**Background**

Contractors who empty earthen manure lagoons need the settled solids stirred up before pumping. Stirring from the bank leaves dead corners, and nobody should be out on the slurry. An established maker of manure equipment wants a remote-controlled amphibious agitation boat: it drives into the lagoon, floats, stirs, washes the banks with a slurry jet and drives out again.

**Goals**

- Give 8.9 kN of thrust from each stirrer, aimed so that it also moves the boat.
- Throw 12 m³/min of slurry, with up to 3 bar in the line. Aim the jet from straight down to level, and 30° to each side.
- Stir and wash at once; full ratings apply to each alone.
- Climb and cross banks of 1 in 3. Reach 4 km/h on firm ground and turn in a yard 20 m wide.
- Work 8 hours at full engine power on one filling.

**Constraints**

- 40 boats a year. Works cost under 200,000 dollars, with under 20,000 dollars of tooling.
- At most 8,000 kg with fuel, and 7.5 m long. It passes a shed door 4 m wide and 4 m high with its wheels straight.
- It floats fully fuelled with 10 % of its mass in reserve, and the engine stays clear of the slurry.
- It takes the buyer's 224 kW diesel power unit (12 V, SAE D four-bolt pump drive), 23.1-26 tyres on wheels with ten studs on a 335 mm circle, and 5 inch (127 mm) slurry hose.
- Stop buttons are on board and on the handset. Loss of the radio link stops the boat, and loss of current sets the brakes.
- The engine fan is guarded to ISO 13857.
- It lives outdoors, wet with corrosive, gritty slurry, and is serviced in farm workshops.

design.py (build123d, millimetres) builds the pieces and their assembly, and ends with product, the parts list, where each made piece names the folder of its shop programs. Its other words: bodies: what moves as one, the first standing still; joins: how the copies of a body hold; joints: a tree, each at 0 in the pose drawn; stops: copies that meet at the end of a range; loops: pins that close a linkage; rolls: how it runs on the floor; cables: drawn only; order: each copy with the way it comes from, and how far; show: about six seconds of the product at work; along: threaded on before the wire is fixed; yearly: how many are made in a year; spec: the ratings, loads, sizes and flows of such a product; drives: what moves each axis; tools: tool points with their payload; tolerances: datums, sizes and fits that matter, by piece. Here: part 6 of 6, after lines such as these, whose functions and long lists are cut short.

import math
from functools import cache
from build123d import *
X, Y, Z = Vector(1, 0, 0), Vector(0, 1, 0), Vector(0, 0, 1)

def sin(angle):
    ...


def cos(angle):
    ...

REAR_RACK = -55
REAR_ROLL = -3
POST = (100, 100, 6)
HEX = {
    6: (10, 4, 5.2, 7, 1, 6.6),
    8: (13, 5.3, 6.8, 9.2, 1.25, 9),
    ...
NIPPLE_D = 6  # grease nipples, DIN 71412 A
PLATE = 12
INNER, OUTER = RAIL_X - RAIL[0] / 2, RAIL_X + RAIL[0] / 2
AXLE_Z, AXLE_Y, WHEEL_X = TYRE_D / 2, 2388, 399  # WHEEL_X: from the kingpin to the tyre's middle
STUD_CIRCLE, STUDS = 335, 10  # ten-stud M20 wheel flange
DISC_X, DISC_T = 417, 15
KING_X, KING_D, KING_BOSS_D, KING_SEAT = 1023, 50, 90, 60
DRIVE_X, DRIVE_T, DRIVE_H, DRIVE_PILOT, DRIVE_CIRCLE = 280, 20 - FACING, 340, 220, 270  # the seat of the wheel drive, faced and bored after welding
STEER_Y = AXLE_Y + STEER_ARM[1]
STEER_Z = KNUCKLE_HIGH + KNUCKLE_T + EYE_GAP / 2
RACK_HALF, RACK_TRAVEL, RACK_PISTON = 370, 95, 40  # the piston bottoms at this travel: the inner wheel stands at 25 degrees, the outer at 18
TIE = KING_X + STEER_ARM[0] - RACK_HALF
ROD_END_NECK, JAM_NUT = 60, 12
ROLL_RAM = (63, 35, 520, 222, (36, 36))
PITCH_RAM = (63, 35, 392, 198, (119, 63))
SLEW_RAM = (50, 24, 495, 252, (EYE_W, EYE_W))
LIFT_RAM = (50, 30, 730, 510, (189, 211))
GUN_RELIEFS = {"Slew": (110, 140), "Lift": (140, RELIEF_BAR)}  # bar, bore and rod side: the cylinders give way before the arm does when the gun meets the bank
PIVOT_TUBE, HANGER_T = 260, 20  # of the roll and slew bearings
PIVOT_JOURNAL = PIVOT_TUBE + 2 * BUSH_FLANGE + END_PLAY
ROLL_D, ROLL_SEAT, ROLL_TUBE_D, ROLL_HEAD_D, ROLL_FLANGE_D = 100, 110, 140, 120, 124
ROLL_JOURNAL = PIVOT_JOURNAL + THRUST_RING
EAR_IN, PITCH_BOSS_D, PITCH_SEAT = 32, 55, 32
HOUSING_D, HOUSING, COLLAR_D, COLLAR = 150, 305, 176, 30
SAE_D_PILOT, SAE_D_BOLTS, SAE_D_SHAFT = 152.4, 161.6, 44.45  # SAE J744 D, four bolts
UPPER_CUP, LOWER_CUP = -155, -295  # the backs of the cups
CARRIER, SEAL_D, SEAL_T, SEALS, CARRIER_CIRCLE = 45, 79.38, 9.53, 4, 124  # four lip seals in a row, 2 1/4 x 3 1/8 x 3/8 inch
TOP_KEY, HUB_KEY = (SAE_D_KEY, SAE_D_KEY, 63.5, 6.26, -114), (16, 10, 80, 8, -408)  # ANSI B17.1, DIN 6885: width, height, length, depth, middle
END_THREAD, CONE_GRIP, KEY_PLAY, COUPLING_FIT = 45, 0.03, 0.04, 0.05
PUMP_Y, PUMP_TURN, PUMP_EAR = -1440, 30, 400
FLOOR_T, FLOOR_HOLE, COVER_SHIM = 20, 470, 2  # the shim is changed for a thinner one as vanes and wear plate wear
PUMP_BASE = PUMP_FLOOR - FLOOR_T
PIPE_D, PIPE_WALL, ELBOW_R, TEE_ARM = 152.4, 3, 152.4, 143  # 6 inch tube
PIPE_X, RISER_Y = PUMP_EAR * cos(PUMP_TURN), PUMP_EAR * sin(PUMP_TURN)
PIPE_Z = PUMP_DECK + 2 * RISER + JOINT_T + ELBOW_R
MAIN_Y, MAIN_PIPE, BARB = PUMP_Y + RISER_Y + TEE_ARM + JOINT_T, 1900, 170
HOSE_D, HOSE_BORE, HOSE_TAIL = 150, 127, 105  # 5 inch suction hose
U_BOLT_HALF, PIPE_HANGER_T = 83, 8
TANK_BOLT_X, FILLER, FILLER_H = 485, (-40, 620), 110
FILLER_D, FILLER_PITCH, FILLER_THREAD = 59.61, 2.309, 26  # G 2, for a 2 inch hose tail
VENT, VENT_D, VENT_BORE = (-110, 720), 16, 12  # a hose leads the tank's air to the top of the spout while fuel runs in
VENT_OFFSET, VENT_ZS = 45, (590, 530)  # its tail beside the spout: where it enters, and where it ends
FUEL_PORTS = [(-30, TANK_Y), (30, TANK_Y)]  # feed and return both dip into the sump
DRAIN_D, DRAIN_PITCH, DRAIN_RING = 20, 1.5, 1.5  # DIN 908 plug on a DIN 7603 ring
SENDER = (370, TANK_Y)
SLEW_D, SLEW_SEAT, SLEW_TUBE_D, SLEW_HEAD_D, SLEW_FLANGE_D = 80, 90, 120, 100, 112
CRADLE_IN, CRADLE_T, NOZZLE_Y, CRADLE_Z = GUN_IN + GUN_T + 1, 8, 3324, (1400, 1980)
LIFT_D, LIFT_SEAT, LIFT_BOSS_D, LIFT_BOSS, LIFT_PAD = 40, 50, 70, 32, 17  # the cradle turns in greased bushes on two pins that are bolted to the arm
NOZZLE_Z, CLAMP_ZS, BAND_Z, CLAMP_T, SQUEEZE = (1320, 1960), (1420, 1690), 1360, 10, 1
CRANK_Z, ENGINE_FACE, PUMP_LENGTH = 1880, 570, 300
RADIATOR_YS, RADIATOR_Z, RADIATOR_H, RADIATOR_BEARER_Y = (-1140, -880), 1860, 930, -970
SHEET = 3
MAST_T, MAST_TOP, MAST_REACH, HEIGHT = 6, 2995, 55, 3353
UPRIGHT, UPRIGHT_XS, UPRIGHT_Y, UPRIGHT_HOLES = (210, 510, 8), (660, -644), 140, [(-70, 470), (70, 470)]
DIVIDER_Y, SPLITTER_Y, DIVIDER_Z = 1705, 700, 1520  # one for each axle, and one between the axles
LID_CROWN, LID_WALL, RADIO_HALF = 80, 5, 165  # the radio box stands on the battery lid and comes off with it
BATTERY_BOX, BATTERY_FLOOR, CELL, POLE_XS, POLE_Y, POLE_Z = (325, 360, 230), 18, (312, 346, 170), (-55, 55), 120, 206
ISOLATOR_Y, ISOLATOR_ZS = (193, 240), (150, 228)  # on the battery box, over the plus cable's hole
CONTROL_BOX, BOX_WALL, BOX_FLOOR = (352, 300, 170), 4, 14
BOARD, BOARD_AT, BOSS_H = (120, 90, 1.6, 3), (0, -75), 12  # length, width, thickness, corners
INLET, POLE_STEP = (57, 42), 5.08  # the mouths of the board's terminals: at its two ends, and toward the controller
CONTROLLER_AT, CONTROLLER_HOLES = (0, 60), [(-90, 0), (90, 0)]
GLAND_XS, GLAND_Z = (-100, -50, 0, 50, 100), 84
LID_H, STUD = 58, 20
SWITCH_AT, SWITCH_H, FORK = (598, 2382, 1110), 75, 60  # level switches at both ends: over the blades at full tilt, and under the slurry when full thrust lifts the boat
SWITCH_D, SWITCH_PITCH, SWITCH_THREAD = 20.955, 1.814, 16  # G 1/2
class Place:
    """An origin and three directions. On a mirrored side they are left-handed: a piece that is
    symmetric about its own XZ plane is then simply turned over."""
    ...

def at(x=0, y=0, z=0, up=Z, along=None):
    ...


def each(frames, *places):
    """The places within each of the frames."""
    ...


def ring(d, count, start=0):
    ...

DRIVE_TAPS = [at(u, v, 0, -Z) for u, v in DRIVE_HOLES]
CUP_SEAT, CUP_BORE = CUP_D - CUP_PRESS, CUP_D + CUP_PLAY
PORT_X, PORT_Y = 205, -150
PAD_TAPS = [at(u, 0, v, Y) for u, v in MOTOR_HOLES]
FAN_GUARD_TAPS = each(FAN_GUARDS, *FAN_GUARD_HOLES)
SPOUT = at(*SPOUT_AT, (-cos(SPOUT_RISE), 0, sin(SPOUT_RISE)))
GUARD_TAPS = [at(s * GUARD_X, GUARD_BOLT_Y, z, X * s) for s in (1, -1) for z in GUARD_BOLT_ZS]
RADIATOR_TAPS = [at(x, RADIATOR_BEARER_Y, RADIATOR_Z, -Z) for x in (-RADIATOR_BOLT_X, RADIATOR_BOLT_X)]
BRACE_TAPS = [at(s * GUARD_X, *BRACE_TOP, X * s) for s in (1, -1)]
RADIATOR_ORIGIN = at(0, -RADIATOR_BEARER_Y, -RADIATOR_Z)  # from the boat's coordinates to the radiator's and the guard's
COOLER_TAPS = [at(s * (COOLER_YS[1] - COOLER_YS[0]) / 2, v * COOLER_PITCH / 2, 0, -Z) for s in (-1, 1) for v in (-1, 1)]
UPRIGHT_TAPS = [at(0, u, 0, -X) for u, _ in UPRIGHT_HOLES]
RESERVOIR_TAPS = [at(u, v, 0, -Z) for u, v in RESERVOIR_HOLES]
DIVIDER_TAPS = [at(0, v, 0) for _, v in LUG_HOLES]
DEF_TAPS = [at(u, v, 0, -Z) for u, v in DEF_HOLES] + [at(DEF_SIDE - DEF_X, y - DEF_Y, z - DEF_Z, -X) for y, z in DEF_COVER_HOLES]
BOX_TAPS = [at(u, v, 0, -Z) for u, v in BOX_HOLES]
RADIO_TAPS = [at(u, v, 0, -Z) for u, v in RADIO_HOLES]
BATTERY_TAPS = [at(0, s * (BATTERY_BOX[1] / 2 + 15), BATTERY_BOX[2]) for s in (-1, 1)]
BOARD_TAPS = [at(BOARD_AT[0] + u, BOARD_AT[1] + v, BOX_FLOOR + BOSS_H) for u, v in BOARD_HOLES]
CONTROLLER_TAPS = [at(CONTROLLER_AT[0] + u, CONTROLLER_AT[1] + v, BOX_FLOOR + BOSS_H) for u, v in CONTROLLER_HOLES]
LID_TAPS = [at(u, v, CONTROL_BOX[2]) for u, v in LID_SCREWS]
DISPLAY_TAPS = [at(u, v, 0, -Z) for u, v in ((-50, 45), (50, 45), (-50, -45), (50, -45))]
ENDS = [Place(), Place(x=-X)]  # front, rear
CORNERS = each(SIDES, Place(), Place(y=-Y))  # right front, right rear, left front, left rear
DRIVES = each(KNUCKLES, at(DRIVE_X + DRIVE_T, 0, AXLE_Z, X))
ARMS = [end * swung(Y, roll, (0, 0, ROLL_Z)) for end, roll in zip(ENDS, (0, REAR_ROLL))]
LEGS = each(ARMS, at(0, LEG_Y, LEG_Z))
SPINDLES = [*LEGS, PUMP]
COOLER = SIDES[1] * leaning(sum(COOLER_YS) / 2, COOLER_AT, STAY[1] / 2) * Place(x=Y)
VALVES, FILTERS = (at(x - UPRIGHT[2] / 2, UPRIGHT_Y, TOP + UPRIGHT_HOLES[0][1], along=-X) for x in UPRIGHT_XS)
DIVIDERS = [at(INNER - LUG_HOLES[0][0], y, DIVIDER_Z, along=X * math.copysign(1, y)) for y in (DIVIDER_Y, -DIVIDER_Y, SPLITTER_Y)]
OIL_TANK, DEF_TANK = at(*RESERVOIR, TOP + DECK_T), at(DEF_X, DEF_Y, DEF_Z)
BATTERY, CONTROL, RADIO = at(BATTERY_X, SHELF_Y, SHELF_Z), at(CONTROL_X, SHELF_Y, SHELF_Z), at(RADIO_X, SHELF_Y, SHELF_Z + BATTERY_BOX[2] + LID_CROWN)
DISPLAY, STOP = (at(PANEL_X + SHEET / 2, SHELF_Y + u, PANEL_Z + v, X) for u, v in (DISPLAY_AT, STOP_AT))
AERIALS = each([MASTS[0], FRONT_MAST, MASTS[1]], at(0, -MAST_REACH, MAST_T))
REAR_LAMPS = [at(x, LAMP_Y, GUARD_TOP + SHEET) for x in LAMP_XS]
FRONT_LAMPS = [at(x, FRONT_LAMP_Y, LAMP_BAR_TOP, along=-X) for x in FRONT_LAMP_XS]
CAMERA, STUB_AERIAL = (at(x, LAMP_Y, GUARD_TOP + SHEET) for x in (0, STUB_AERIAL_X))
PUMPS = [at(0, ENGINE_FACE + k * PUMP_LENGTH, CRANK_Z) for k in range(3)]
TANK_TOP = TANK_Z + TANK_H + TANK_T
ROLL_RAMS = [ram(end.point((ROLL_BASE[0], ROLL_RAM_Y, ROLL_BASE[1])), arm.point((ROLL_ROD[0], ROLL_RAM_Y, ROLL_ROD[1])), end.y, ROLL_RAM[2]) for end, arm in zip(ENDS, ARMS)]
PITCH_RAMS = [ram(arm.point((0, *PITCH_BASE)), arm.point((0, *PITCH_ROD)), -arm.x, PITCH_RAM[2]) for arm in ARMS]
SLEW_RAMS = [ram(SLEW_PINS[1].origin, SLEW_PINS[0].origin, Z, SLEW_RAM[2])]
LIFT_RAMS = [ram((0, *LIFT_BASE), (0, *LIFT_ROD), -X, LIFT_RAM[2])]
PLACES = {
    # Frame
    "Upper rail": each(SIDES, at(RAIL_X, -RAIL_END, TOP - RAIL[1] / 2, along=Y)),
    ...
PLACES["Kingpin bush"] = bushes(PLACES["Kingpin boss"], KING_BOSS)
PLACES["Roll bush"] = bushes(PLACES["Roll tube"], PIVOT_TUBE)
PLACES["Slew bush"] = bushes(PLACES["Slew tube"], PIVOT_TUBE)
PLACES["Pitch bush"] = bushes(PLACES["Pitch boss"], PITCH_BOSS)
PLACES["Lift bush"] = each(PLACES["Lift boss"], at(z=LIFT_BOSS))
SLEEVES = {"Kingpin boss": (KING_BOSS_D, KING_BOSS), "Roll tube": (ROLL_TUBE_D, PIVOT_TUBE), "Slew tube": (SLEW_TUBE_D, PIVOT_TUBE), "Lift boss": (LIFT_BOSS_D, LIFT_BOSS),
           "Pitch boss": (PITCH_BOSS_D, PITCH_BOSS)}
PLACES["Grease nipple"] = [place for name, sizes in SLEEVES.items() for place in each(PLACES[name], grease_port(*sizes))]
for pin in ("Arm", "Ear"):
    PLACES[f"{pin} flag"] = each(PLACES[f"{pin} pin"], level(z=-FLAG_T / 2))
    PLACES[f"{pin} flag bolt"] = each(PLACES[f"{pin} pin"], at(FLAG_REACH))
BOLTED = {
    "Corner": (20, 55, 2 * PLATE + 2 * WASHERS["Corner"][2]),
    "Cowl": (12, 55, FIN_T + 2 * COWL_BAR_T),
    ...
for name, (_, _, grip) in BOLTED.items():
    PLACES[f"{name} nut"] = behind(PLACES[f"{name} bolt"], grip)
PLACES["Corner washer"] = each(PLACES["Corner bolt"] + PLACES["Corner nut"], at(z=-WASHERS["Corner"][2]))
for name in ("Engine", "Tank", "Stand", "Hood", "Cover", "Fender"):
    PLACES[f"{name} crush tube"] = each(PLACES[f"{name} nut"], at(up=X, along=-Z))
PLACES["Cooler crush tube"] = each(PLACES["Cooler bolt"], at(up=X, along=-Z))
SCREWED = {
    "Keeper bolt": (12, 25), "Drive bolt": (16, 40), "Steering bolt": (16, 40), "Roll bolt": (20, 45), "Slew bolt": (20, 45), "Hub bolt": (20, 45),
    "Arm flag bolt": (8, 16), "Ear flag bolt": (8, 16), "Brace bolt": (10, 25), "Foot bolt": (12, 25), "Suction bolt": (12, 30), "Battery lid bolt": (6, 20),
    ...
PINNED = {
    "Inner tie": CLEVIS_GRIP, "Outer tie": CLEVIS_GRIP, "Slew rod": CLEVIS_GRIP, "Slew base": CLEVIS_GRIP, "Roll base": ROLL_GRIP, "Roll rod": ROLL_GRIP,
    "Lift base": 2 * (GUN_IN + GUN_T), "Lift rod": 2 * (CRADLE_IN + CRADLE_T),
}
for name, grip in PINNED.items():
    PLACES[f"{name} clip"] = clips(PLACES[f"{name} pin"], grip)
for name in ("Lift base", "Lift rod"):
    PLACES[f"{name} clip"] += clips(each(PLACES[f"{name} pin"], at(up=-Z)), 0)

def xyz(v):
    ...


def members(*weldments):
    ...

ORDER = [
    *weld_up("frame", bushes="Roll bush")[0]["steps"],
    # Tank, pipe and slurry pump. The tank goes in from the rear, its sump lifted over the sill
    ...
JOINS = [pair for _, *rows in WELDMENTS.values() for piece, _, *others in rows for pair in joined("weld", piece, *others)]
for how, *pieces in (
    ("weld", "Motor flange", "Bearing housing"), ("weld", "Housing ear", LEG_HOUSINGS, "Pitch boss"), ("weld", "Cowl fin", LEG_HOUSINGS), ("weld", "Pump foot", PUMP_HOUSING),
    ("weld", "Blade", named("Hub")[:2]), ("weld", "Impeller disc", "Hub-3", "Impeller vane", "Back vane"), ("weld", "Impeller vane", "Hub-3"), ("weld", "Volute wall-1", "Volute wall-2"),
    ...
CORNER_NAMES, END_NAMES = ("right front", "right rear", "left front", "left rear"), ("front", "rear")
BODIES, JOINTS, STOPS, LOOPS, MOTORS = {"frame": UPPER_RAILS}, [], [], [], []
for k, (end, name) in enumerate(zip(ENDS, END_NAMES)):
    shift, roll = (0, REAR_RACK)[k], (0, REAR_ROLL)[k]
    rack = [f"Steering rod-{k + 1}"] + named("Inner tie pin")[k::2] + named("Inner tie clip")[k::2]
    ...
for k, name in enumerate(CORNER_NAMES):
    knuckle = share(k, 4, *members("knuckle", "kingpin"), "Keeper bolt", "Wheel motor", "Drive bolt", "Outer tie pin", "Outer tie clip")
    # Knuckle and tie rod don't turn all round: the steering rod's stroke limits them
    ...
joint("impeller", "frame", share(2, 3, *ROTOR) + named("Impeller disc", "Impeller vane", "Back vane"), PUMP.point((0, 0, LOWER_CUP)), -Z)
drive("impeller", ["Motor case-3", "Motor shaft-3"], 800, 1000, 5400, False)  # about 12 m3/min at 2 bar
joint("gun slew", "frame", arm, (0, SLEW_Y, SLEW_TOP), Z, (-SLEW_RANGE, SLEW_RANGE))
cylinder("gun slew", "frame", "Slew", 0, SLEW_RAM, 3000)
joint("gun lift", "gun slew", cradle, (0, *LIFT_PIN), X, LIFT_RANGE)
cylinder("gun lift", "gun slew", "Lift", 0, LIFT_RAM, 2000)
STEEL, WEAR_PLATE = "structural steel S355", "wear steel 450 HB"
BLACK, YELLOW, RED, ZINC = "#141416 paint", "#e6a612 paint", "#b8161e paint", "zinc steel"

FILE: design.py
LIKE = {  # pieces of one shape
    "side_post": ["Outer side post"], "cross_member": ["Lower cross member"], "mounting_lug": ["Pump lug", "Divider lug"], "corner_plate": ["Bracket plate"],
    "corner_rib": ["Bracket rib"], "clevis_spacer": ["Anchor spacer", "Steering spacer", "Slew spacer"],
    "clevis_lug": ["Anchor lug", "Steering lug", "Slew lug"], "clevis_pin": ["Inner tie pin", "Outer tie pin", "Slew rod pin", "Slew base pin"], "roll_pin": ["Roll base pin", "Roll rod pin"],
    "pin_flag": ["Arm flag", "Ear flag"], "riser": ["Casing riser", "Manifold riser"], "pipe_flange": ["Casing flange", "Manifold flange", "Tee flange", "Main flange"], "gun_pad": ["Slew plate"],
    "cage_rail": ["Cage bottom rail", "Cage top rail"], "cage_pad": ["Cage foot"], "def_tray": ["Exhaust fluid tray"], "def_cover_wrap": ["Tank cover wrap"], "def_cover_side": ["Tank cover side"],
    "cage_rail_cap": ["Arch cap", "Bottom bar cap"], "post_cap": ["Top bar cap"], "sill_crush_tube": ["Tank crush tube", "Stand crush tube"], "post_crush_tube": ["Cover crush tube", "Fender crush tube", "Cooler crush tube"],
}
PIECES = {}


def made(material, finish, *pieces):
    for piece in (piece for piece in pieces if piece in PLACES):
        folder = next((folder for folder, names in LIKE.items() if piece in names), piece.lower().replace(" ", "_"))
        PIECES[piece] = {"folder": folder, "material": material, "finish": finish}


# A bought unit is drawn by its outside and its mounting, in its main material
# Its plastic boxes and tanks have moulded-in brass inserts where threads are listed
def bought(name, material, finish, **kilograms):
    """The parts of one bought unit, by their names with _ for a space."""
    for piece, kg in kilograms.items():
        PIECES[piece.replace("_", " ")] = {"bought": name, "material": material, "finish": finish, "grams": round(1000 * kg, 1)}


def threaded(piece, d, places, depth, male=False, pitch=None):
    for place in places:
        thread = {"male": male, "d": d, "pitch": pitch or HEX[d][4], "from": xyz(place.origin), "to": xyz(place.point((0, 0, -depth)))}
        PIECES[piece].setdefault("threads", []).append(thread)


made(STEEL, BLACK, *members("frame", "bracket", "knuckle", "roll arm", "cowl", "casing", "manifold", "slurry pipe", "fuel tank", "slew bracket", "fan guard", "tank cover"))
made(STEEL, BLACK, "Bearing housing", "Motor flange", "Housing ear", "Pitch boss", "Cowl fin", "Pump foot", "Seal carrier", "Tie rod", "Tail bracket", "Radiator stand", "Radiator brace", "Mast")
made("stainless steel 304", "stainless steel", "Shim", "Suction shim")
made(STEEL, YELLOW, *members("cage", "guard", "hood", "gun arm", "cradle"), "Fender right", "Fender left", "Side cover", "Clamp bar")
made(STEEL, "#3a3d42 paint", "Grille stile", "Louvre", "Grille rail")
made(STEEL, ZINC, "Kingpin flag", "Lifting loop", "Arm flag", "Ear flag", "Thrust ring", "Roll washer", "Slew washer", "Hub washer", "Hose liner", "Float crush tube")
made(STEEL, RED, "Hub")
made(WEAR_PLATE, RED, "Blade", "Impeller disc", "Impeller vane", "Back vane")
made(WEAR_PLATE, BLACK, "Volute wall", "Casing top", "Casing bottom", "Suction cover", "Wear plate")
made("alloy steel 42CrMo4", ZINC, "Kingpin", "Arm pin", "Ear pin", "Lift pin", *[f"{name} pin" for name in PINNED])
made("alloy steel 42CrMo4", BLACK, "Roll shaft")
made("steel C45", "blackened steel", "Coupling")
made("alloy steel 42CrMo4", "nickel", "Spindle shaft")
made("rubber NBR", "black rubber", "Pipe gasket")
made("FR4", "green", "Relay board")

bought("23.1-26 R-2 rice tyre, 12 ply, on a DW20 x 26 ten-hole wheel", "rubber", "#2e2d2b rubber", Tyre=215)
bought(PIECES["Tyre"]["bought"], "steel", BLACK, Rim=85)
bought("planetary wheel drive gearbox 40:1, 11000 N m, with 45 cm3 hydraulic piston motor and 350 N m spring brake", "steel", BLACK, Wheel_motor=62, Wheel_hub=53)
bought("hydraulic axial piston motor 160 cm3, 420 bar, 1000 N m, SAE D", "steel", BLACK, Motor_case=46, Motor_shaft=9)
bought(f"double-rod hydraulic cylinder 63/36 x {2 * RACK_TRAVEL}, 250 bar, with counterbalance valve", "steel", BLACK, Steering_barrel=12, Steering_rod=8)
for name, (bore, stem, _, stroke, _), barrel_kg, rod_kg in (("Roll", ROLL_RAM, 8, 5), ("Pitch", PITCH_RAM, 7, 4), ("Slew", SLEW_RAM, 5, 2.5), ("Lift", LIFT_RAM, 9, 6.5)):
    sensor = " and position encoder" if name in ("Roll", "Pitch") else ""
    reliefs = " and port reliefs of {} and {} bar".format(*GUN_RELIEFS[name]) if name in GUN_RELIEFS else ""
    bought(f"hydraulic cylinder {bore}/{stem} x {stroke}, 250 bar, with counterbalance valve{sensor}{reliefs}", "steel", BLACK, **{f"{name}_barrel": barrel_kg, f"{name}_rod": rod_kg})
for name in ("Steering", "Roll", "Pitch", "Slew", "Lift"):
    PIECES[f"{name} rod"]["finish"] = "chrome"
bought("taper roller bearing cone 387A", "bearing steel 100Cr6", "steel", Bearing_cone=0.4)
bought("taper roller bearing cup 382A", "bearing steel 100Cr6", "steel", Upper_cup=0.18)
bought("taper roller bearing cup 382A, lower", "bearing steel 100Cr6", "steel", Lower_cup=0.18)
bought("radial shaft seal 57.15 x 79.38 x 9.53", "rubber FKM", "black rubber", Lip_seal=0.04)
bought("O-ring 92 x 2", "rubber FKM", "black rubber", **{"Carrier_O-ring": 0.002})
bought("O-ring 147 x 2.5", "rubber FKM", "black rubber", **{"Motor_O-ring": 0.004})
bought("hexagon socket plug M12 x 12 with sealing patch", "steel", ZINC, Oil_plug=0.008)
bought("grease nipple DIN 71412 A M6", "steel", ZINC, Grease_nipple=0.003)
bought("grease nipple DIN 71412 A M6, for the seals", "steel", ZINC, Seal_nipple=0.003)
bought("large washer ISO 7094 M12, 13.5 x 44 x 4", "steel", ZINC, Float_washer=0.043)
bought("large washer ISO 7094 M16, 17.5 x 56 x 5", "steel", ZINC, Lift_washer=0.087)
bought("flanged bronze bush 50 x 60 x 60", "phosphor bronze", "bronze", Kingpin_bush=0.55)
bought("flanged bronze bush 100 x 110 x 60", "phosphor bronze", "bronze", Roll_bush=1)
bought("flanged bronze bush 80 x 90 x 65", "phosphor bronze", "bronze", Slew_bush=0.9)
bought("flanged bronze bush 40 x 50 x 35, with grease hole and groove", "phosphor bronze", "bronze", Lift_bush=0.24)
bought("flanged bronze bush 25 x 32 x 35", "phosphor bronze", "bronze", Pitch_bush=0.13)
bought("square key 7/16 x 2 1/2 inch, round ends", "steel C45", "steel", Coupling_key=0.059)
bought("parallel key DIN 6885 A 16 x 10 x 80", "steel C45", "steel", Hub_key=0.096)
bought("spherical rod end ISO 12240-4 K, sealed and greased, bore 25, ball 31 wide, M24 x 2, 68 kN", "steel", ZINC, Rod_end=0.65)
bought("6 inch tube elbow, 90 degrees, for welding", "mild steel S235", BLACK, Elbow=2.7)
bought("6 inch tube tee, for welding", "mild steel S235", BLACK, Tee=3.9)
bought("hose barb for welding, 6 inch tube to 5 inch hose", "mild steel S235", BLACK, Hose_barb=2.6)
bought("U-bolt M12 for 6 inch tube", "steel", ZINC, **{"U-bolt": 0.45})
bought("U-bolt hose clamp M12 for 5 inch hose", "steel", ZINC, Hose_clamp=0.45)
bought("weld-on lashing ring, 16 mm", "mild steel S235", BLACK, **{"Tie-down_ring": 0.9})
bought("weld-in fuel dip tube, 16 mm barb", "mild steel S235", BLACK, Fuel_port=0.35)
bought("weld-in tank vent, 16 mm barb", "mild steel S235", BLACK, Vent_port=0.075)
bought("weld-on tank flange G 2", "mild steel S235", BLACK, Filler_flange=0.45)
bought("hose tail G 2 for 51 mm fuel hose", "mild steel S235", BLACK, Filler_neck=0.8)
bought("weld-on filler spout 60 x 650 with tails for 51 mm fuel hose and 16 mm vent hose, and its vented steel cap", "mild steel S235", BLACK, Filler_spout=3.6)
bought("fuel level sender G 2, 315 long, 12 V, 0.5 to 4.5 V, IP68", "stainless steel 304", "stainless steel", Fuel_sender=1)
bought("screw plug DIN908 M20x1.5, steel, hexagon socket 10", "mild steel S235", ZINC, Drain_screw=0.042)
bought("flat sealing ring DIN 7603 20 x 24 x 1.5, copper, for M20", "copper", "copper", Drain_ring=0.0018)
bought("5 inch abrasion-resistant suction hose, its end on the barb", "rubber", "black rubber", Hose_tail=0.7)
bought("T-bolt hose clamp 140 to 150", "stainless steel 304", "stainless steel", Barb_clamp=0.25)
bought("T-bolt hose clamp 140 to 150, for the gun", "stainless steel 304", "stainless steel", Mouth_clamp=0.25)
bought("5 inch abrasion-resistant suction hose, its end", "rubber", "black rubber", Hose_mouth=4)
bought("foam-filled dock float 48 x 36 x 20 inch", "HDPE", "#18191b plastic", Upper_float=42)
bought("foam-filled dock float 48 x 36 x 20 inch, lower", "HDPE", "#18191b plastic", Lower_float=42)
POWER_UNIT = "John Deere 6068 diesel power unit, 6.8 L, 224 kW, with 12 V 120 A alternator, starter, belt guard, exhaust treatment and air cleaner"
bought(POWER_UNIT, "cast iron", "#2c6b2f paint", Engine=785)
bought(POWER_UNIT, "stainless steel 304", "stainless steel", Exhaust_treatment=90)
bought(POWER_UNIT, "PP", "black plastic", Air_cleaner=15)
bought(POWER_UNIT, "steel", BLACK, Belt_guard=13)
ENGINE_MOUNT = "two-piece engine mount, 88 x 45, 3.5 kN, with its steel sleeve"
bought(ENGINE_MOUNT, "rubber CR", "black rubber", Engine_mount=0.33)
bought(ENGINE_MOUNT, "steel", ZINC, Mount_sleeve=0.19)
bought("rebound cushion of the engine mount, 84 x 25", "rubber CR", "black rubber", Rebound_cushion=0.15)
bought("snubbing washer of the engine mount, 17.5 x 88 x 5", "steel", ZINC, Snubbing_washer=0.23)
bought("radiator and charge air cooler, 150 kW of heat", "aluminium", "#1c1d20 paint", Radiator=130)
bought("hydrostatic piston pump 180 cm3, 420 bar, SAE D, 12 V control, with a screw that stops its reverse stroke at 90 cm3, and 50:50 flow divider and combiner", "cast iron", BLACK, Propeller_pump=104)
bought("hydrostatic piston pump 130 cm3, 420 bar, SAE D, 12 V control, with six-port diverter valve and brake release valve", "cast iron", BLACK, Travel_pump=86.5)
bought("tandem hydraulic gear pump 32 + 11 cm3, 250 bar, with relief valve for the fan", "cast iron", BLACK, Auxiliary_pump=24)
bought("oil cooler, 45 kW, with 3 bar bypass, 11 cm3 hydraulic fan motor and guard", "aluminium", "aluminium", Oil_cooler=55)
bought("twin spin-on oil filter, 10 micron, with 1.7 bar bypass", "steel", "#e2661a paint", Oil_filters=7)
bought("eight-section proportional valve, 12 V, 250 bar", "cast iron", "#55585c paint", Valve_bank=32)
bought("hydraulic flow divider with normally open bypass valve, as a differential lock, 420 bar, 12 V 0.9 A, IP69K", "steel", ZINC, Flow_divider=12)
bought("cyclone hydraulic reservoir, 76 L, with its oil", "steel", BLACK, Oil_reservoir=100)
bought("exhaust fluid tank, 57 L, with its fluid", "HDPE", "black plastic", Exhaust_fluid_tank=70)
bought("vented battery box with isolator switch, 12 V 300 A, 900 A for starting, and a 30 A fuse", "PP", "black plastic", Battery_box=3.5, Battery_isolator=0.4)
bought("lid of the battery box", "PP", "black plastic", Battery_lid=1.8)
bought("AGM starter battery 12 V 150 Ah", "PP", "#26282b plastic", Battery=45)
bought("radio receiver and telemetry unit, 12 V 2 A, CAN, in its IP66 box", "PC", "#a9adb1 plastic", Radio_box=6)
bought("IP66 enclosure 352 x 300 x 228 with five glands and a breather", "PC", "#cfc6b0 plastic", Control_box=3)
bought("lid of the IP66 enclosure, with its gasket", "PC", "#cfc6b0 plastic", Control_box_lid=1.2)
bought("mobile machine controller, 12 V, CAN, 32 valve outputs of 3 A", "aluminium", "#4a4d52 paint", Machine_controller=0.9)
bought("engine display with run circuit, 12 V 0.5 A, CAN, IP67", "PC", "black plastic", Engine_display=0.6)
bought("emergency stop button, 22 mm, IP66", "PA6", "red plastic", Emergency_stop_button=0.04)
bought("potted contact block for the emergency stop, IP67, 12 V 6 A, two normally closed contacts with positive opening", "PA6", "black plastic", Stop_contacts=0.04)
bought("vibrating fork level switch G 1/2, 12 V 0.02 A, IP67, open when dry or without current", "stainless steel 304", "stainless steel", Level_switch=0.25)
bought("LED work lamp 12 V 9 W, IP67", "aluminium", BLACK, Work_lamp=0.4)
bought(PIECES["Work lamp"]["bought"], "PC", "#dfe4ea plastic", Lamp_lens=0.02)
bought("camera 12 V 3 W, IP67, with visor", "aluminium", "#c9cbcd paint", Camera=0.9)
bought("satellite receiver 12 V 2 W, CAN, IP67", "ASA", "black plastic", Satellite_receiver=0.4)
bought("whip aerial, 900 MHz", "stainless steel 304", "black plastic", Whip_aerial=0.15)
bought("stub aerial for mobile data", "ASA", "black plastic", Stub_aerial=0.06)
PIECES["Camera"]["inside"] = BLACK

# Bolts are of class 8.8, those of corners, drives and steering 10.9. The wheel nuts are M20 x 1.5 flange nuts
for name, (d, length, _) in BOLTED.items():
    PIECES[f"{name} bolt"], PIECES[f"{name} nut"] = {"bought": f"ISO4017 M{d}x{length}"}, {"bought": f"ISO7040 M{d}"}
for name, (d, length) in SCREWED.items():  # all are set with medium-strength thread lock; the hub bolts to 200 N m
    PIECES[name] = {"bought": f"ISO4017 M{d}x{length}"}
for name, size in (("Carrier screw", "M8x60"), ("Board screw", "M3x8"), ("Controller screw", "M6x20"), ("Lid screw", "M6x20")):
    PIECES[name] = {"bought": f"ISO4762 {size}", "finish": ZINC}
for name, d in (("Wheel nut", 20), ("U-bolt nut", 12), ("Clamp nut", 12), ("Lamp nut", 8), ("Camera nut", 8), ("Aerial nut", 8)):
    PIECES[name] = {"bought": f"ISO7040 M{d}"}
PIECES["Jam nut"] = {"bought": "ISO4035 M24x2"}
# The corner bolts take full-height nuts of class 10, hardened washers and thread lock, and 480 N m; the two plates meet on blasted, unpainted faces
PIECES["Corner nut"], PIECES["Corner washer"] = {"bought": "ISO4032 M20"}, {"bought": "ISO7089 M20"}
PIECES["Grease plug"], PIECES["Hub grub screw"] = {"bought": "ISO4026 M6x8", "finish": ZINC}, {"bought": "ISO4026 M12x12", "finish": ZINC}
for name in PINNED:
    PIECES[f"{name} clip"] = {"bought": "stainless shaft circlip DIN 471 25 x 1.2, groove 23.9 x 1.3", "material": "stainless spring steel 301", "finish": "stainless steel", "grams": 1.8, "flexible": True}

threaded("Oil plug", 12, [at()], 12, True)
for name in ("Grease nipple", "Seal nipple"):
    threaded(name, NIPPLE_D, [at()], 5.5, True)
threaded("Filler flange", FILLER_D, [at(z=FILLER_THREAD + 4)], FILLER_THREAD + 4, pitch=FILLER_PITCH)
for name in ("Filler neck", "Fuel sender"):
    threaded(name, FILLER_D, [at(z=FILLER_THREAD + 8)], FILLER_THREAD + 8, True, FILLER_PITCH)
threaded("Drain screw", DRAIN_D, [at()], 14, True, DRAIN_PITCH)
threaded("Level switch", SWITCH_D, [at()], SWITCH_THREAD, True, SWITCH_PITCH)
threaded("Switch bracket", SWITCH_D, [at(INNER - SWITCH_AT[0], PLATE / 2, 0, Y)], PLATE, pitch=SWITCH_PITCH)
threaded("Radiator", 8, each([RADIATOR_ORIGIN], *FAN_GUARD_TAPS), 17)
threaded("Radiator", 10, each([RADIATOR_ORIGIN], *BRACE_TAPS), 22)
threaded("Wheel motor", 16, DRIVE_TAPS, 27)
threaded("Wheel hub", 20, [at(u, v, DISC_X - DRIVE_X - DRIVE_T + 45) for u, v in ring(STUD_CIRCLE, STUDS)], 45, True)
threaded("Tie rod", 24, [at(up=-Z), at(z=TIE - 2 * ROD_END_NECK)], END_THREAD, pitch=2)
threaded("Rod end", 24, [at(z=94)], 57, True, 2)
for name in ("U-bolt", "Hose clamp"):
    threaded(name, 12, [at(x, 0, PIPE_D / 2 + PIPE_HANGER_T + 25) for x in (-U_BOLT_HALF, U_BOLT_HALF)], 45, True)
threaded("Engine", 20, each([at(y=ENGINE_FACE)], *PAD_TAPS), 32)
for name in ("Propeller pump", "Travel pump"):
    threaded(name, 20, each([at(y=PUMP_LENGTH)], *PAD_TAPS), 32)
threaded("Radiator", 8, each([RADIATOR_ORIGIN], *GUARD_TAPS), 25)
threaded("Radiator", 12, each([RADIATOR_ORIGIN], *RADIATOR_TAPS), 25)

for name, d, taps, depth in (("Oil cooler", 10, COOLER_TAPS, 25), ("Oil filters", 10, UPRIGHT_TAPS, 22), ("Valve bank", 10, UPRIGHT_TAPS, 22), ("Oil reservoir", 10, RESERVOIR_TAPS, 20),
                             ("Flow divider", 16, DIVIDER_TAPS, 30), ("Exhaust fluid tank", 8, DEF_TAPS, 18), ("Radio box", 8, RADIO_TAPS, 16), ("Battery box", 8, BOX_TAPS, 16), ("Battery box", 6, BATTERY_TAPS, 16),
                             ("Control box", 8, BOX_TAPS, 13), ("Control box", 6, LID_TAPS + CONTROLLER_TAPS, 16), ("Engine display", 6, DISPLAY_TAPS, 14)):
    threaded(name, d, taps, depth)
threaded("Control box", 3, BOARD_TAPS, 10, pitch=0.5)
threaded("Emergency stop button", 22, [at()], 14, True, 1.5)
threaded("Stop contacts", 22, [at(z=-SHEET)], 14, pitch=1.5)
for name in ("Work lamp", "Camera", "Satellite receiver", "Whip aerial", "Stub aerial"):
    threaded(name, 8, [at()], STUD, True)

# Hoses and leads. Their couplings, sealed plugs and clips are left off
#
# Hydraulic rails, from the engine's three pumps at 2200 rpm:
#   propeller pump, closed loop, 375 L/min forward and half of it in reverse, 420 bar at most: by its flow divider half to the front motor and half to the rear one. Both turn at one speed,
#     whatever their load; the gimbals steer
#   travel pump, closed loop, 270 L/min, 420 bar at most: by the diverter valve to the slurry pump's motor afloat, or ashore to the flow divider between the axles,
#     each axle's own divider and the four wheel drives. The dividers' bypasses stand open, so the wheels turn freely against each other; the handset's
#     traction switch shuts them, as a differential lock, for the bank
#   brakes, 25 bar: the travel pump's charge oil, by the brake valve and a line of its own to the four spring brakes. Without current the valve drains them and they close
#   both pumps draw their charge oil from the reservoir, each by a suction hose of 32 bore. Each case drains straight back to it by a hose of its own, 25 bore:
#     75 L/min at 2.5 m/s, under 0.5 bar. So do the seven motors' cases
#   auxiliary pump, 65 L/min, 220 bar: reservoir, valve bank (open centre), eight cylinders; back by the filters and the cooler in hoses of 25 bore. This flow
#     never stops, and cleans and cools all the oil
#   its second section, 22 L/min, 120 bar: the cooler's fan motor, and back through the cooler
#   Each drive's rating holds for it alone. The engine has 185 kW for propellers and slurry pump together, which is 85 % of their rated speeds: the controller reads
#     its load over CAN and destrokes both pumps to keep it at speed
# Electric rails, from the battery (12 V 150 Ah) and the engine's alternator (120 A):
#   starter, 12 V 600 A: the isolator, and two 14 mm cables
#   feed, 12 V 20 A: the isolator's 30 A fuse, to the relay board
#   valves, 12 V 10 A, fuse F1 (15 A) and relay K1: the controller's outputs to the eight valve sections, the diverter, the brake valve, the two pump controls
#     and, ashore, when gimbals and gun stand still, the three dividers' bypass valves (2.7 A)
#   logic, 12 V 4.2 A, fuse F2 (10 A): controller, and from its outputs the radio box, display, camera, satellite receivers, cylinder encoders, fuel level sender
#     and level switches. It centres the propeller pump unless both level switches are wet
#   lamps, 12 V 6 A, fuse F3 (10 A): the controller's lamp outputs
#   stop loop, 12 V 0.1 A: the emergency stop button's first contact holds K1 in; when it drops, pumps and valves centre and the wheel brakes close
#   run circuit, 12 V 1 A: its second contact lies in the display's run line to the engine, which stops without relay or controller
#   the handset's stop button and the loss of the radio link stop valves and engine through the controller

CABLES = []
HOSE, LEAD = "black rubber", "black plastic"


def lay(d, finish, *way):
    """A cable through points (x, y, z) and places, whose z is its direction there. It starts on the frame; a body's name hands it on."""
    body, stops = "frame", []
    for stop in way:
        if isinstance(stop, str):
            body = stop
        else:
            stops.append((body, stop.origin, stop.z) if isinstance(stop, Place) else (body, Vector(stop), None))
    through = []
    for k, (body, point, direction) in enumerate(stops):
        if direction is None:
            before, after = (point - stops[k - 1][1], stops[k + 1][1] - point)
            direction = before.normalized() * after.length + after.normalized() * before.length
        through.append([body, [round(c, 1) for c in point], xyz(direction.normalized())])
    CABLES.append({"d": d, "finish": finish, "through": through})


def ram_ports(barrel, sizes):
    """They are entered along z."""
    return [barrel * at(x, 0, -sizes[0] / 2 - 18) for x in (62, sizes[2] - 86)]


def leaving(place):
    return place * at(up=-Z)


# Slurry hose: one length from barb to mouth, whose two clamped ends are pieces
lay(HOSE_D, HOSE, at(-PIPE_X, MAIN_Y + MAIN_PIPE + BARB, PIPE_Z, Y), (-235, 1570, 1445), at(-100, 1860, 1780, (0.24, 0.56, 0.79)), "gun slew", at(0, 2290, 2275, (0, 0.8, 0.6)),
    at(0, 2780, 2470, Y), "gun lift", at(0, NOZZLE_Y, NOZZLE_Z[1], -Z))

# Propeller and slurry pump motors
MOTOR_PORTS = [[spindle * at(s * PORT_X, PORT_Y, 195, Y) for s in (1, -1)] for spindle in SPINDLES]
FRONT_PORTS, REAR_PORTS = ([PUMPS[0] * at(x, y, -165, -Z) for x in (60, -60)] for y in (205, 150))  # under the flow divider
SLURRY_PORTS = [PUMPS[1] * at(x, 178, -185, -Z) for x in (60, -60)]


def to_propeller(k, side):
    """From the frame out to a port of the k-th propeller's motor."""
    s, end = (1, -1)[side], ENDS[k]
    return [end * at(s * 140, 1600, 1310, (0, 0.6, -0.8)), f"{END_NAMES[k]} roll", ARMS[k] * at(s * 250, 2020, 930, Y), f"{END_NAMES[k]} pitch", MOTOR_PORTS[k][side]]


lay(38, HOSE, FRONT_PORTS[0], at(20, 1050, 1455, (-0.3, 1, 0)), at(-80, 1380, 1440, Y), *to_propeller(0, 1))
lay(38, HOSE, FRONT_PORTS[1], at(-10, 1020, 1385, (0.3, 1, 0)), at(110, 1380, 1385, Y), *to_propeller(0, 0))
for s, port, side in zip((1, -1), REAR_PORTS, (1, 0)):
    lay(38, HOSE, port, at(s * 130, 430, 1465, -Y), at(s * 130, -1400, 1465, -Y), *to_propeller(1, side))
for s, port, motor in zip((1, -1), SLURRY_PORTS, MOTOR_PORTS[2][::-1]):
    lay(38, HOSE, port, at(s * PORT_X, 700, 1390, -Y), at(s * PORT_X, -900, 1390, -Y), motor)

# Case drains and charge oil
DRAIN_PORTS = [spindle * at(70, -62, 215, Y) for spindle in SPINDLES]


def from_reservoir(angle, z):
    """A port in its wall, so many degrees round from +x."""
    return OIL_TANK * at(167 * cos(angle), 167 * sin(angle), z, (cos(angle), sin(angle), 0))


lay(16, HOSE, from_reservoir(120, 200), at(250, 1420, 1640, -Z), at(215, 1600, 1330, (0, 0.6, -0.8)), "front roll", ARMS[0] * at(190, 2020, 980, Y), "front pitch", DRAIN_PORTS[0])
lay(16, HOSE, from_reservoir(240, 170), at(265, 860, 1600, -Z), at(265, 700, 1440, -Y), at(265, -900, 1440, -Y), at(-70, -1250, 1384, -Y), DRAIN_PORTS[2])
lay(16, HOSE, from_reservoir(255, 170), at(300, 820, 1600, -Z), at(290, 560, 1470, -Y), at(290, -900, 1470, -Y), at(0, -1400, 1497, (-1, -1, 0)), at(-215, -1620, 1360, (0, -0.6, -0.8)),
    "rear roll", ARMS[1] * at(190, 2020, 980, Y), "rear pitch", DRAIN_PORTS[1])
lay(16, HOSE, from_reservoir(280, 200), at(425, 850, 1720, -Z), at(410, 780, 1520, (0, -0.3, -1)), at(500, SPLITTER_Y + 48, DIVIDER_Z - 92, X))
for y in (DIVIDER_Y, -DIVIDER_Y):  # case drains and brake line, from the divider between the axles to theirs
    s = math.copysign(1, y)
    for d, x in ((16, 604), (10, 575)):
        lay(d, HOSE, at(x, SPLITTER_Y + s * 60, DIVIDER_Z - 98, Y * s), at(x, y - s * 60, DIVIDER_Z - 98, Y * s))
lay(45, HOSE, from_reservoir(260, 260), PUMPS[0] * at(120, 178, -20, -X))
lay(45, HOSE, from_reservoir(220, 260), PUMPS[1] * at(78, 65, 0, -X))
lay(32, HOSE, PUMPS[0] * at(120, 178, 70, X), from_reservoir(260, 420) * at(up=-Z))
lay(32, HOSE, PUMPS[1] * at(-120, 200, 70, -X), at(-280, 1080, 2110, Z), at(-100, 1090, 2290, X), from_reservoir(185, 620) * at(up=-Z))

# Wheel drives
for n, dy in enumerate((25, -25)):
    lay(28, HOSE, PUMPS[1] * at(45 + dy, 128, -150, -Y), at(235 + 0.6 * dy, 795 + dy, 1635 + 0.6 * dy, (0.65, -0.4, -0.6)), at(500, SPLITTER_Y + dy, DIVIDER_Z - 40, X))
    for y in (DIVIDER_Y, -DIVIDER_Y):
        s = math.copysign(1, y)
        lay(28, HOSE, at(532 + 56 * n, SPLITTER_Y + s * 100, DIVIDER_Z - 60, Y * s), at(532 + 56 * n, y - s * 100, DIVIDER_Z - 60, Y * s))
lay(10, HOSE, PUMPS[1] * at(-142, 165, -55, -Y), at(-150, 700, 1700, (0.2, -0.8, -0.5)), at(0, 600, 1600, X), at(330, 630, 1520, (0.8, 0, -0.5)), at(500, SPLITTER_Y - 50, DIVIDER_Z - 92, X))
for k, (corner, name) in enumerate(zip(CORNERS, CORNER_NAMES)):
    end, left, drop, radius = CORNERS[k % 2], k > 1, corner * at(OUTER + POST[1] / 2, AXLE_Y), 170
    back = Vector(-0.85, -0.52).normalized() if left else Vector(0, -1)

    def arc(angle, z, side, rising):
        """A place on the bend above or below the corner tube, so many degrees from the upright."""
        return drop * Place(side * radius * (1 - cos(angle)) + Z * (z + rising * radius * sin(angle)), side * -rising * sin(angle) - Z * cos(angle))

    if not left:
        run = [end * at(600, 1950, 1590, (0.25, 0.4, 0.85)), end * at(740, 2075, 1725, (0.55, 0.8, 0.1))]
    elif k % 2:
        run = [end * at(420, 2010, 1625, (-0.7, 0.4, 0.5)), end * at(60, 2130, 1665, -X), end * at(-270, 2130, 1642, -X)]
    else:
        run = [end * at(370, 1965, 1590, (-0.85, 0.2, 0.45)), end * at(0, 1995, 1645, -X), end * at(-380, 2090, 1680, (-0.85, 0.5, 0.1))]
    sleeve_top, outlet = arc(65, 1535, back, 1), arc(40, 1100, X, -1)
    lay(50, "#202124 plastic", end * at(588 - 56 * left, DIVIDER_Y + 100, DIVIDER_Z - 60, Y), *run, arc(90, 1535, back, 1), sleeve_top)  # the four hoses of a wheel in one spiral wrap
    lay(56, "#1848c8 plastic", sleeve_top, arc(0, 1535, back, 1), arc(0, 1100, X, -1), outlet)  # and in a sleeve through the corner tube
    for v in (-1, 1):
        lay(24, HOSE, Place(outlet.origin + corner.y * 13 * v, outlet.z), f"{name} knuckle", DRIVES[k] * at(v * 30, 0, -195))
    for d, v in ((12, 1), (10, -1)):  # case drain and brake line
        lay(d, HOSE, Place(outlet.origin + corner.y.cross(outlet.z) * 17 * v * (1, -1, -1, 1)[k], outlet.z), f"{name} knuckle", DRIVES[k] * at(0, 40 * v, -195))


# Cylinders: each valve section sends two hoses down and along the right rail
def to_cylinder(section, n, s, lane):
    y, x, z = UPRIGHT_Y + (section - 3.5) * 44, 505 - 25 * n, 1390 - 20 * lane
    port = VALVES * at(100, UPRIGHT_Y - y, -70 + 60 * n, X)
    return [port, at(x, y, port.origin.Z - 90, -Z), at(x, y, z + 80, -Z), at(x, y + s * 80, z, Y * s), at(x, s * 1560, z, Y * s)]


for k, (end, name, sections) in enumerate(zip(ENDS, END_NAMES, ((5, 3, 4), (0, 2, 1)))):
    s, top = (1, -1)[k], (2, 0)[k]
    for n in (0, 1):
        x = 60 - 120 * n
        lay(14, HOSE, *to_cylinder(sections[0], n, s, top), at(300, s * (1960 + 20 * n), 1385 + 35 * n, (-1, s * 0.3, 0)), at(x + 70, s * 1990, 1388 + 25 * n, -X), at(x, s * (STEER_Y - 52), STEER_Z, Y * s))
        port = ram_ports(ROLL_RAMS[k][0], ROLL_RAM)[n]
        across = [(300, 1640 + 25 * n, 1160), at(-150, 1760 + 25 * n, 1060, (-1, 0.2, 0))] if k == 0 else []
        lay(14, HOSE, *to_cylinder(sections[1], n, s, top + 2), *across, f"{name} roll barrel", port * at(0, -75, -110, Y), port)
        port = ram_ports(PITCH_RAMS[k][0], PITCH_RAM)[n]
        lay(14, HOSE, *to_cylinder(sections[2], n, s, top + 1), at(60 - 25 * n, s * (1720 - 25 * n), 1130, (-0.5, s * 0.1, -0.8)), f"{name} pitch barrel", port * at(-90, -25 * n * s, -70, X), port)
for n in (0, 1):
    port = ram_ports(SLEW_RAMS[0][0], SLEW_RAM)[n]
    lay(14, HOSE, *to_cylinder(7, n, 1, 0), at(455 - 25 * n, 1800, 1470, (-0.1, 0.4, 0.9)), at(470 - 170 * n, 1900, 1680, (0, 0.6, 0.7)), "gun slew barrel", port)
    port = ram_ports(LIFT_RAMS[0][0], LIFT_RAM)[n]
    lay(14, HOSE, *to_cylinder(6, n, 1, 1), at(270 - 25 * n, 1830, 1480, (-0.2, 0.2, 0.95)), at(150 - 25 * n, 2080, 1830, (-0.3, 0.95, 0)), "gun slew", at(-45 * n, 2380, 1778, (0, 0.96, -0.28)),
        "gun lift barrel", port * at(-48, 0, -48, X), port)

# Working oil, fuel, coolant, charge air and exhaust fluid
lay(38, HOSE, OIL_TANK * at(0, 100, 60, Y), at(330, 1360, 1750, (-0.55, 0.4, 0.65)), at(200, 1340, 1870, (-0.7, -0.55, 0.35)), PUMPS[2] * at(58, 110, 0, -X))
lay(22, HOSE, PUMPS[2] * at(0, 90, 80), at(100, 1000, 2130, -Y), at(430, 620, 2030, (0.6, -0.8, 0)), VALVES * at(45, -210, -40, Y))
lay(35, HOSE, VALVES * at(45, -210, 0, -Y), at(400, 550, 2190, (-1, 0, 0.2)), at(-250, 490, 2190, -X), at(-620, 170, 2270, (-0.7, -0.7, -0.2)), FILTERS * at(60, 70, 30, -Z))
lay(35, HOSE, FILTERS * at(30, -80, 30), at(-650, 290, 2240, (0.3, 1, 0.6)), COOLER * at(385, -40, 60, -X))
lay(35, HOSE, COOLER * at(-200, -250, 0, -Z), OIL_TANK * at(-167, 0, 880, X))
FAN_LOOPS = [[COOLER * at(s * 47.5, 0, 215, X * s), COOLER * at(s * 130, 90, 215, Y), COOLER * at(s * 130, 340, 205, Y), COOLER * at(s * 130, 420, 110, -Z)] for s in (-1, 1)]
lay(16, HOSE, *FAN_LOOPS[0], COOLER * at(-130, 420, -100, -Z), at(-260, 1180, 1900, (1, 0.5, 0)), PUMPS[2] * at(-45, 205, 0, X))
lay(16, HOSE, *FAN_LOOPS[1], COOLER * at(130, 420, -10, -Z), COOLER * at(130, 350, -80, -Y), COOLER * at(130, 280, 0, Z))
lay(60, HOSE, SPOUT * at(up=-Z), (-300, 490, 1600), at(*FILLER, TANK_TOP + 4 + FILLER_H, -Z))
lay(22, HOSE, SPOUT * at(VENT_OFFSET, 0, VENT_ZS[1], -Z), SPOUT * at(VENT_OFFSET, 0, 50, -Z), (-270, 610, 1590), at(*VENT, TANK_TOP + 30, -Z))
for n, (x, y) in enumerate(FUEL_PORTS):
    lay(16, HOSE, at(x, y, TANK_TOP + 30), at(x - 30, y - 120, 1450, (-0.3, -0.8, 0.5)), at(-200, -150 - 30 * n, 1560, (-1, -0.3, 0.4)), at(-410 - 25 * n, -260, 1850), at(-303, -300, CRANK_Z + 150 + 60 * n, X))
lay(55, HOSE, at(-310, RADIATOR_YS[1], RADIATOR_Z + 860, Y), at(-270, -590, 2710, (0.3, 0.9, -0.2)), at(-150, -388, CRANK_Z + 560, -Z))
lay(55, HOSE, at(-470, RADIATOR_YS[1], RADIATOR_Z + 80, Y), at(-450, -640, 1930, (0.2, 1, 0)), at(-215, -450, CRANK_Z + 30, X))
lay(76, "steel", at(315, -165, CRANK_Z + 510, -Y), at(460, -610, 2590, (0.2, -0.9, 0.4)), at(490, RADIATOR_YS[1], RADIATOR_Z + 780, -Y))
lay(76, "steel", at(-470, RADIATOR_YS[1], RADIATOR_Z + 740, Y), at(-360, -460, 2730, (0.45, 1, -0.05)), at(-200, -150, CRANK_Z + 490, -Z))
lay(12, HOSE, DEF_TANK * at(125, 60, 620, X), at(-250, -300, CRANK_Z + 985, X))

# Leads
POLES = [BATTERY * at(x, POLE_Y + 9, POLE_Z, Y) for x in POLE_XS]
GLANDS = [CONTROL * at(x, CONTROL_BOX[1] / 2 + 25, GLAND_Z, Y) for x in GLAND_XS]
PLUGS = [CONTROL * at(x, CONTROLLER_AT[1] + 52, GLAND_Z, Y) for x in GLAND_XS[1:4]]
RELAY = CONTROL * at(*BOARD_AT, BOX_FLOOR + BOSS_H + BOARD[2])
ISOLATOR = BATTERY * at(POLE_XS[0], sum(ISOLATOR_Y) / 2, ISOLATOR_ZS[0])
STARTER_WAYS = [[ISOLATOR * at(up=-Z)], [POLES[1] * at(-5), POLES[1] * at(-5, 0, 72), at(POLES[1].origin.X - 5, -103, 2140, -Z)]]
FEED_WAYS = [[ISOLATOR * at(38, 0, 15, X), at(850, -135, 2150, X)], [POLES[1] * at(8), POLES[1] * at(8, 0, 72), at(POLES[1].origin.X + 60, -120, 2205, X)]]
lay(14, "red plastic", POLES[0], BATTERY * at(POLE_XS[0], ISOLATOR_Y[0], POLE_Z, Y))
for n, finish in enumerate(("red plastic", LEAD)):
    lay(14, finish, *STARTER_WAYS[n], at(560, -110, 1880 - 40 * n, (-0.8, 0, -0.6)), at(400, 100, 1760 - 30 * n, (-0.2, 1, 0)), at(282, 230 + 40 * n, CRANK_Z - 70, -X))
    lay(6, finish, *FEED_WAYS[n], at(980, -125, 2085 + 14 * n, (1, 0, -0.3)), leaving(GLANDS[0] * at(7 * n - 3.5)),
        CONTROL * at(GLAND_XS[0] + 7 * n - 3.5, 0, GLAND_Z, -Y), RELAY * at(-INLET[0], (0.5 - n) * POLE_STEP, 6, X))
    lay(4, LEAD, RELAY * at(INLET[0], (0.5 - n) * POLE_STEP, 6, X), CONTROL * at(GLAND_XS[4] + 6 * n - 3, 0, GLAND_Z, Y), GLANDS[4] * at(6 * n - 3), at(1300, -135 + 6 * n, 2085 + 8 * n, X),
        at(1345, -200, 2080 + 12 * n, -Y), STOP * at(-8, 16 * n - 8, -52))
    lay(4, LEAD, STOP * at(8, 16 * n - 8, -52, -Z), DISPLAY * at(70, 16 * n - 8, -85, -X), DISPLAY * at(9, 16 * n - 8, -22))
for n, finish in enumerate(("yellow plastic", "red plastic", "orange plastic", LEAD)):
    lay(4.5, finish, RELAY * at((n - 1.5) * POLE_STEP, INLET[1], 6, Y), CONTROL * at((n - 1.5) * POLE_STEP, CONTROLLER_AT[1] - 62, BOX_FLOOR + BOSS_H + BOARD[2] + 6, Y))
lay(12, LEAD, PLUGS[0], GLANDS[1], at(1000, -100, 1990, (-1, 0, -0.3)), at(720, -150, 1975, -X), VALVES * at(60, 210, -85, -Y))
lay(10, LEAD, VALVES * at(75, -210, -85, -Y), at(350, 600, 2000, (-1, 0.4, 0)), PUMPS[0] * at(130, 155, 148, -X))
lay(8, LEAD, PUMPS[0] * at(-130, 155, 148, -X), PUMPS[1] * at(-130, 155, 148, X))
lay(6, LEAD, PUMPS[1] * at(-130, 145, 140, -X), PUMPS[1] * at(-200, 120, 70, -Z), PUMPS[1] * at(-200, 130, -100, -Z), PUMPS[1] * at(-150, 178, -150, X))
lay(6, LEAD, PUMPS[1] * at(-130, 165, 140, -X), PUMPS[1] * at(-275, 165, 30, -Z), PUMPS[1] * at(-215, 195, -55, X))
COILS = [at(*divider.point((0, 0, -145))) for divider in DIVIDERS]
lay(6, LEAD, VALVES * at(39, -210, -100, -Y), at(600, 440, 1700, (0, 0.1, -1)), at(620, 520, 1410, (0, 0.6, -0.8)), COILS[2] * at(0, -20, 12, Y))
for coil, s in zip(COILS, (1, -1)):  # on from the divider between the axles to theirs
    lay(6, LEAD, COILS[2] * at(0, 20 * s, -12, Y * s), coil * at(0, -20 * s, -12, Y * s))
for coil, switch, s in zip(COILS, PLACES["Level switch"], (1, -1)):  # and on to the level switches
    lay(6, LEAD, coil * at(0, 20 * s, -12, Y * s), at(540, s * 1790, 1180, (0, s * 0.4, -0.9)), at(580, s * 2180, 1180, (0, s, 0.3)), switch * at(z=SWITCH_H, up=-Z))
lay(6, LEAD, VALVES * at(39, 210, -100, Y), at(420, -140, 1700, -Z), at(*SENDER, TANK_TOP + 66, -Z))
lay(8, LEAD, PUMPS[0] * at(-40, 125, 175), at(-200, 620, 2140, (-0.8, -0.6, 0)), at(-310, 400, 2110, -Y), at(-215, 100, CRANK_Z + 200, X))
lay(7, LEAD, PLUGS[2] * at(4), GLANDS[3] * at(4), at(1290, -120, 2115, X), at(1348, -200, 2115, -Y), at(1350, -330, 2100, -Y), DISPLAY * at(z=-22))
lay(7, LEAD, PLUGS[2] * at(-4), GLANDS[3] * at(-4), at(1000, -70, 2300, (-0.8, 0, 0.6)), RADIO * at(100, RADIO_HALF, 60, -Y))
for n, (lamps, way) in enumerate((
    (REAR_LAMPS[::-1], [at(1000, -50, 2200, (-0.9, 0, 0.4)), at(520, -200, 2560, (0, -0.8, 0.6)), at(560, -800, 2820, -Y)]),
    (FRONT_LAMPS[::-1], [at(900, 0, 2200, (-0.6, 0.6, 0.5)), at(600, 700, 2330, Y), at(590, 1200, 2560, (-0.3, 0.3, 0.9))]),
)):
    s = (1, -1)[n]
    lay(7, LEAD, PLUGS[1] * at(8 * n - 4), GLANDS[2] * at(8 * n - 4), *way, lamps[0] * at(21 * s, 22, 40, -Y))
    for lamp, following in zip(lamps, lamps[1:]):
        lay(6, LEAD, lamp * at(-21 * s, 22, 40, Y), lamp * at(-65 * s, 66, 30, -X * s), following * at(65 * s, 66, 30, -X * s), following * at(21 * s, 22, 40, -Y))
for n, (end, way) in enumerate((  # they keep 150 off the exhaust pipe
    (AERIALS[0] * at(z=-STUD), [at(590, -850, 2780, (0, -0.6, 0.8))]),
    (AERIALS[2] * at(z=-STUD), [at(560, -900, 2815, -Y), at(400, -1075, 2822, -X), at(-400, -1075, 2822, -X)]),
    (CAMERA * at(0, 35, 11, -Y), [at(570, -900, 2825, -Y), at(400, -1095, 2830, -X), at(80, -1095, 2830, -X)]),
    (STUB_AERIAL * at(0, 15, 7, -Y), [at(550, -900, 2830, -Y), at(400, -1085, 2840, -X), at(-330, -1085, 2840, -X)]),
)):
    lay(6, LEAD, RADIO * at(-100 + 20 * n, -RADIO_HALF, 60, -Y), *way, end)
lay(6, LEAD, RADIO * at(-100, RADIO_HALF, 60, Y), at(615, 700, 2345, Y), at(600, 1200, 2590, (-0.3, 0.5, 0.8)), at(500, 1285, 2660, (-0.6, 0.8, 0)), AERIALS[1] * at(z=-STUD))
for k, name in enumerate(END_NAMES):  # the encoders of the roll and pitch cylinders
    s = (1, -1)[k]
    for n, (axis, barrel) in enumerate((("roll", ROLL_RAMS[k][0]), ("pitch", PITCH_RAMS[k][0]))):
        run = [VALVES * at(15 + 12 * n, -210 * s, -100, -Y * s), at(560 - 8 * n, UPRIGHT_Y + s * 320, 1700, -Z), at(560 - 8 * n, UPRIGHT_Y + s * 430, 1290 - 10 * n, Y * s), at(560 - 8 * n, s * 1500, 1290 - 10 * n, Y * s)]
        across = [at(150, s * 1660, 1080 - 10 * n, (-0.7, s * 0.3, -0.5))] * (n == 1 or k == 0)
        approach = (barrel * at(130, -60, -100, Y), barrel * at(80, 45, -100, X))[n]
        lay(6, LEAD, *run, *across, f"{name} {axis} barrel", approach, barrel * at(130, 0, -37.5))


def held(datums, *features):
    return {"general": "ISO 2768-mK", "datums": datums, "features": list(features)}


def bored(d, z, size="H7", **more):
    return {"at": [0, 0, z], "d": d, "size": size, **more}


# Seats and kingpin holes are bored after welding; tubes and journals are held to length, for their end play
TOLERANCES = {
    "Bearing housing": held([[0, -CARRIER_CIRCLE / 2 - 8, -HOUSING], [0, CUP_SEAT / 2, UPPER_CUP - 8]], bored(CUP_SEAT, UPPER_CUP - 8), bored(CUP_BORE, LOWER_CUP), bored(SAE_D_PILOT, -8, position=0.08)),
    "Drive plate": held([[DRIVE_CIRCLE / 2, 0, 0]], bored(DRIVE_PILOT, -DRIVE_T / 2, "H8"), {"at": [-DRIVE_CIRCLE / 2, 0, 0], "place": 0.05}),
    "Coupling": {"general": "ISO 2768-mK", "features": [bored(SAE_D_SHAFT, TOP_KEY[4])]},
}
for name, seat in (("Kingpin boss", KING_SEAT), ("Roll tube", ROLL_SEAT), ("Slew tube", SLEW_SEAT), ("Lift boss", LIFT_SEAT), ("Pitch boss", PITCH_SEAT)):
    outside, length = SLEEVES[name]
    TOLERANCES[name] = held([[(outside + seat) / 4, 0, 0]], bored(seat, 20), {"at": [(outside + seat) / 4, 0, length], "place": 0.1})
TOLERANCES["Roll tube"]["features"].append(bored(ROLL_SEAT, PIVOT_TUBE - 20, position=0.05))
TOLERANCES["Roll tube"]["datums"].append([0, ROLL_SEAT / 2, 20])
for name, d, head_d, journal in (("Roll shaft", ROLL_D, ROLL_HEAD_D, ROLL_JOURNAL), ("Slew post", SLEW_D, SLEW_HEAD_D, PIVOT_JOURNAL)):
    TOLERANCES[name] = held([[head_d / 2 - 2, 0, 0]], {"at": [d / 3, 0, -journal], "place": 0.2})
for name in ("Knuckle top", "Knuckle bottom"):
    TOLERANCES[name] = {"general": "ISO 2768-mK", "features": [bored(KING_D, 0, size="H8")]}

product = {
    "name": "Amphibious manure agitation boat on four steered wheels",
    "yearly": 40,
    "pieces": PIECES,
    "bodies": BODIES,
    "joins": JOINS,
    "joints": JOINTS,
    "stops": STOPS,
    "loops": LOOPS,
    "drives": MOTORS,
    "tools": [{"on": "Hose mouth-1", "at": [0, NOZZLE_Y, NOZZLE_Z[0]], "payload_kg": 20}],
    "rolls": {"along": [0, 1, 0], "wheels": [[f"{name} wheel", f"Tyre-{k + 1}"] for k, name in enumerate(CORNER_NAMES)]},
    "cables": CABLES,
    "order": ORDER,
    "tolerances": TOLERANCES,
    "show": [
        {"move": {"rear steering": -REAR_RACK, "rear roll": -REAR_ROLL, "roll": 600}, "seconds": 1.2},
        {"move": {"front steering": 70, "rear steering": 70 - REAR_RACK, "roll": 1400}, "seconds": 1.3},
        {"move": {"front pitch": 28, "rear pitch": 28, "front propeller": 720, "rear propeller": 720, "impeller": 720, "gun lift": 100}, "seconds": 1.5},
        {"move": {"front roll": 25, "rear roll": -25 - REAR_ROLL, "front propeller": 1440, "rear propeller": 1440, "impeller": 1440, "gun slew": 30}, "seconds": 1.3},
        {"move": {"front roll": -25, "rear roll": 25 - REAR_ROLL, "front propeller": 2160, "rear propeller": 2160, "impeller": 2160, "gun slew": -30}, "seconds": 1.5},
    ],
    "spec": {
        "size": [None, None, HEIGHT],
        "grams": 7144000,  # with 480 kg of fuel, which isn't drawn
        "volts": 12,
        "use": "vehicle, outdoor, wet",
        "mates": [["Rim-1", "PCD 335"]],
        "loads": [{"on": f"Hub-{k + 1}", "newtons": 8900, "way": xyz(leg.z)} for k, leg in enumerate(LEGS)]
        + [{"on": "Hose liner-1", "newtons": 3200, "way": [0, 0, 1]}, {"in": "Main pipe-1", "bar": 3}],
        "flows": [{"of": "water", "bar": 3, "in": [90, PUMP_Y, PUMP_BASE - COVER_SHIM - PLATE / 2], "out": [-PIPE_X, MAIN_Y + MAIN_PIPE + BARB - 5, PIPE_Z], "bore": 40}],
    },
}
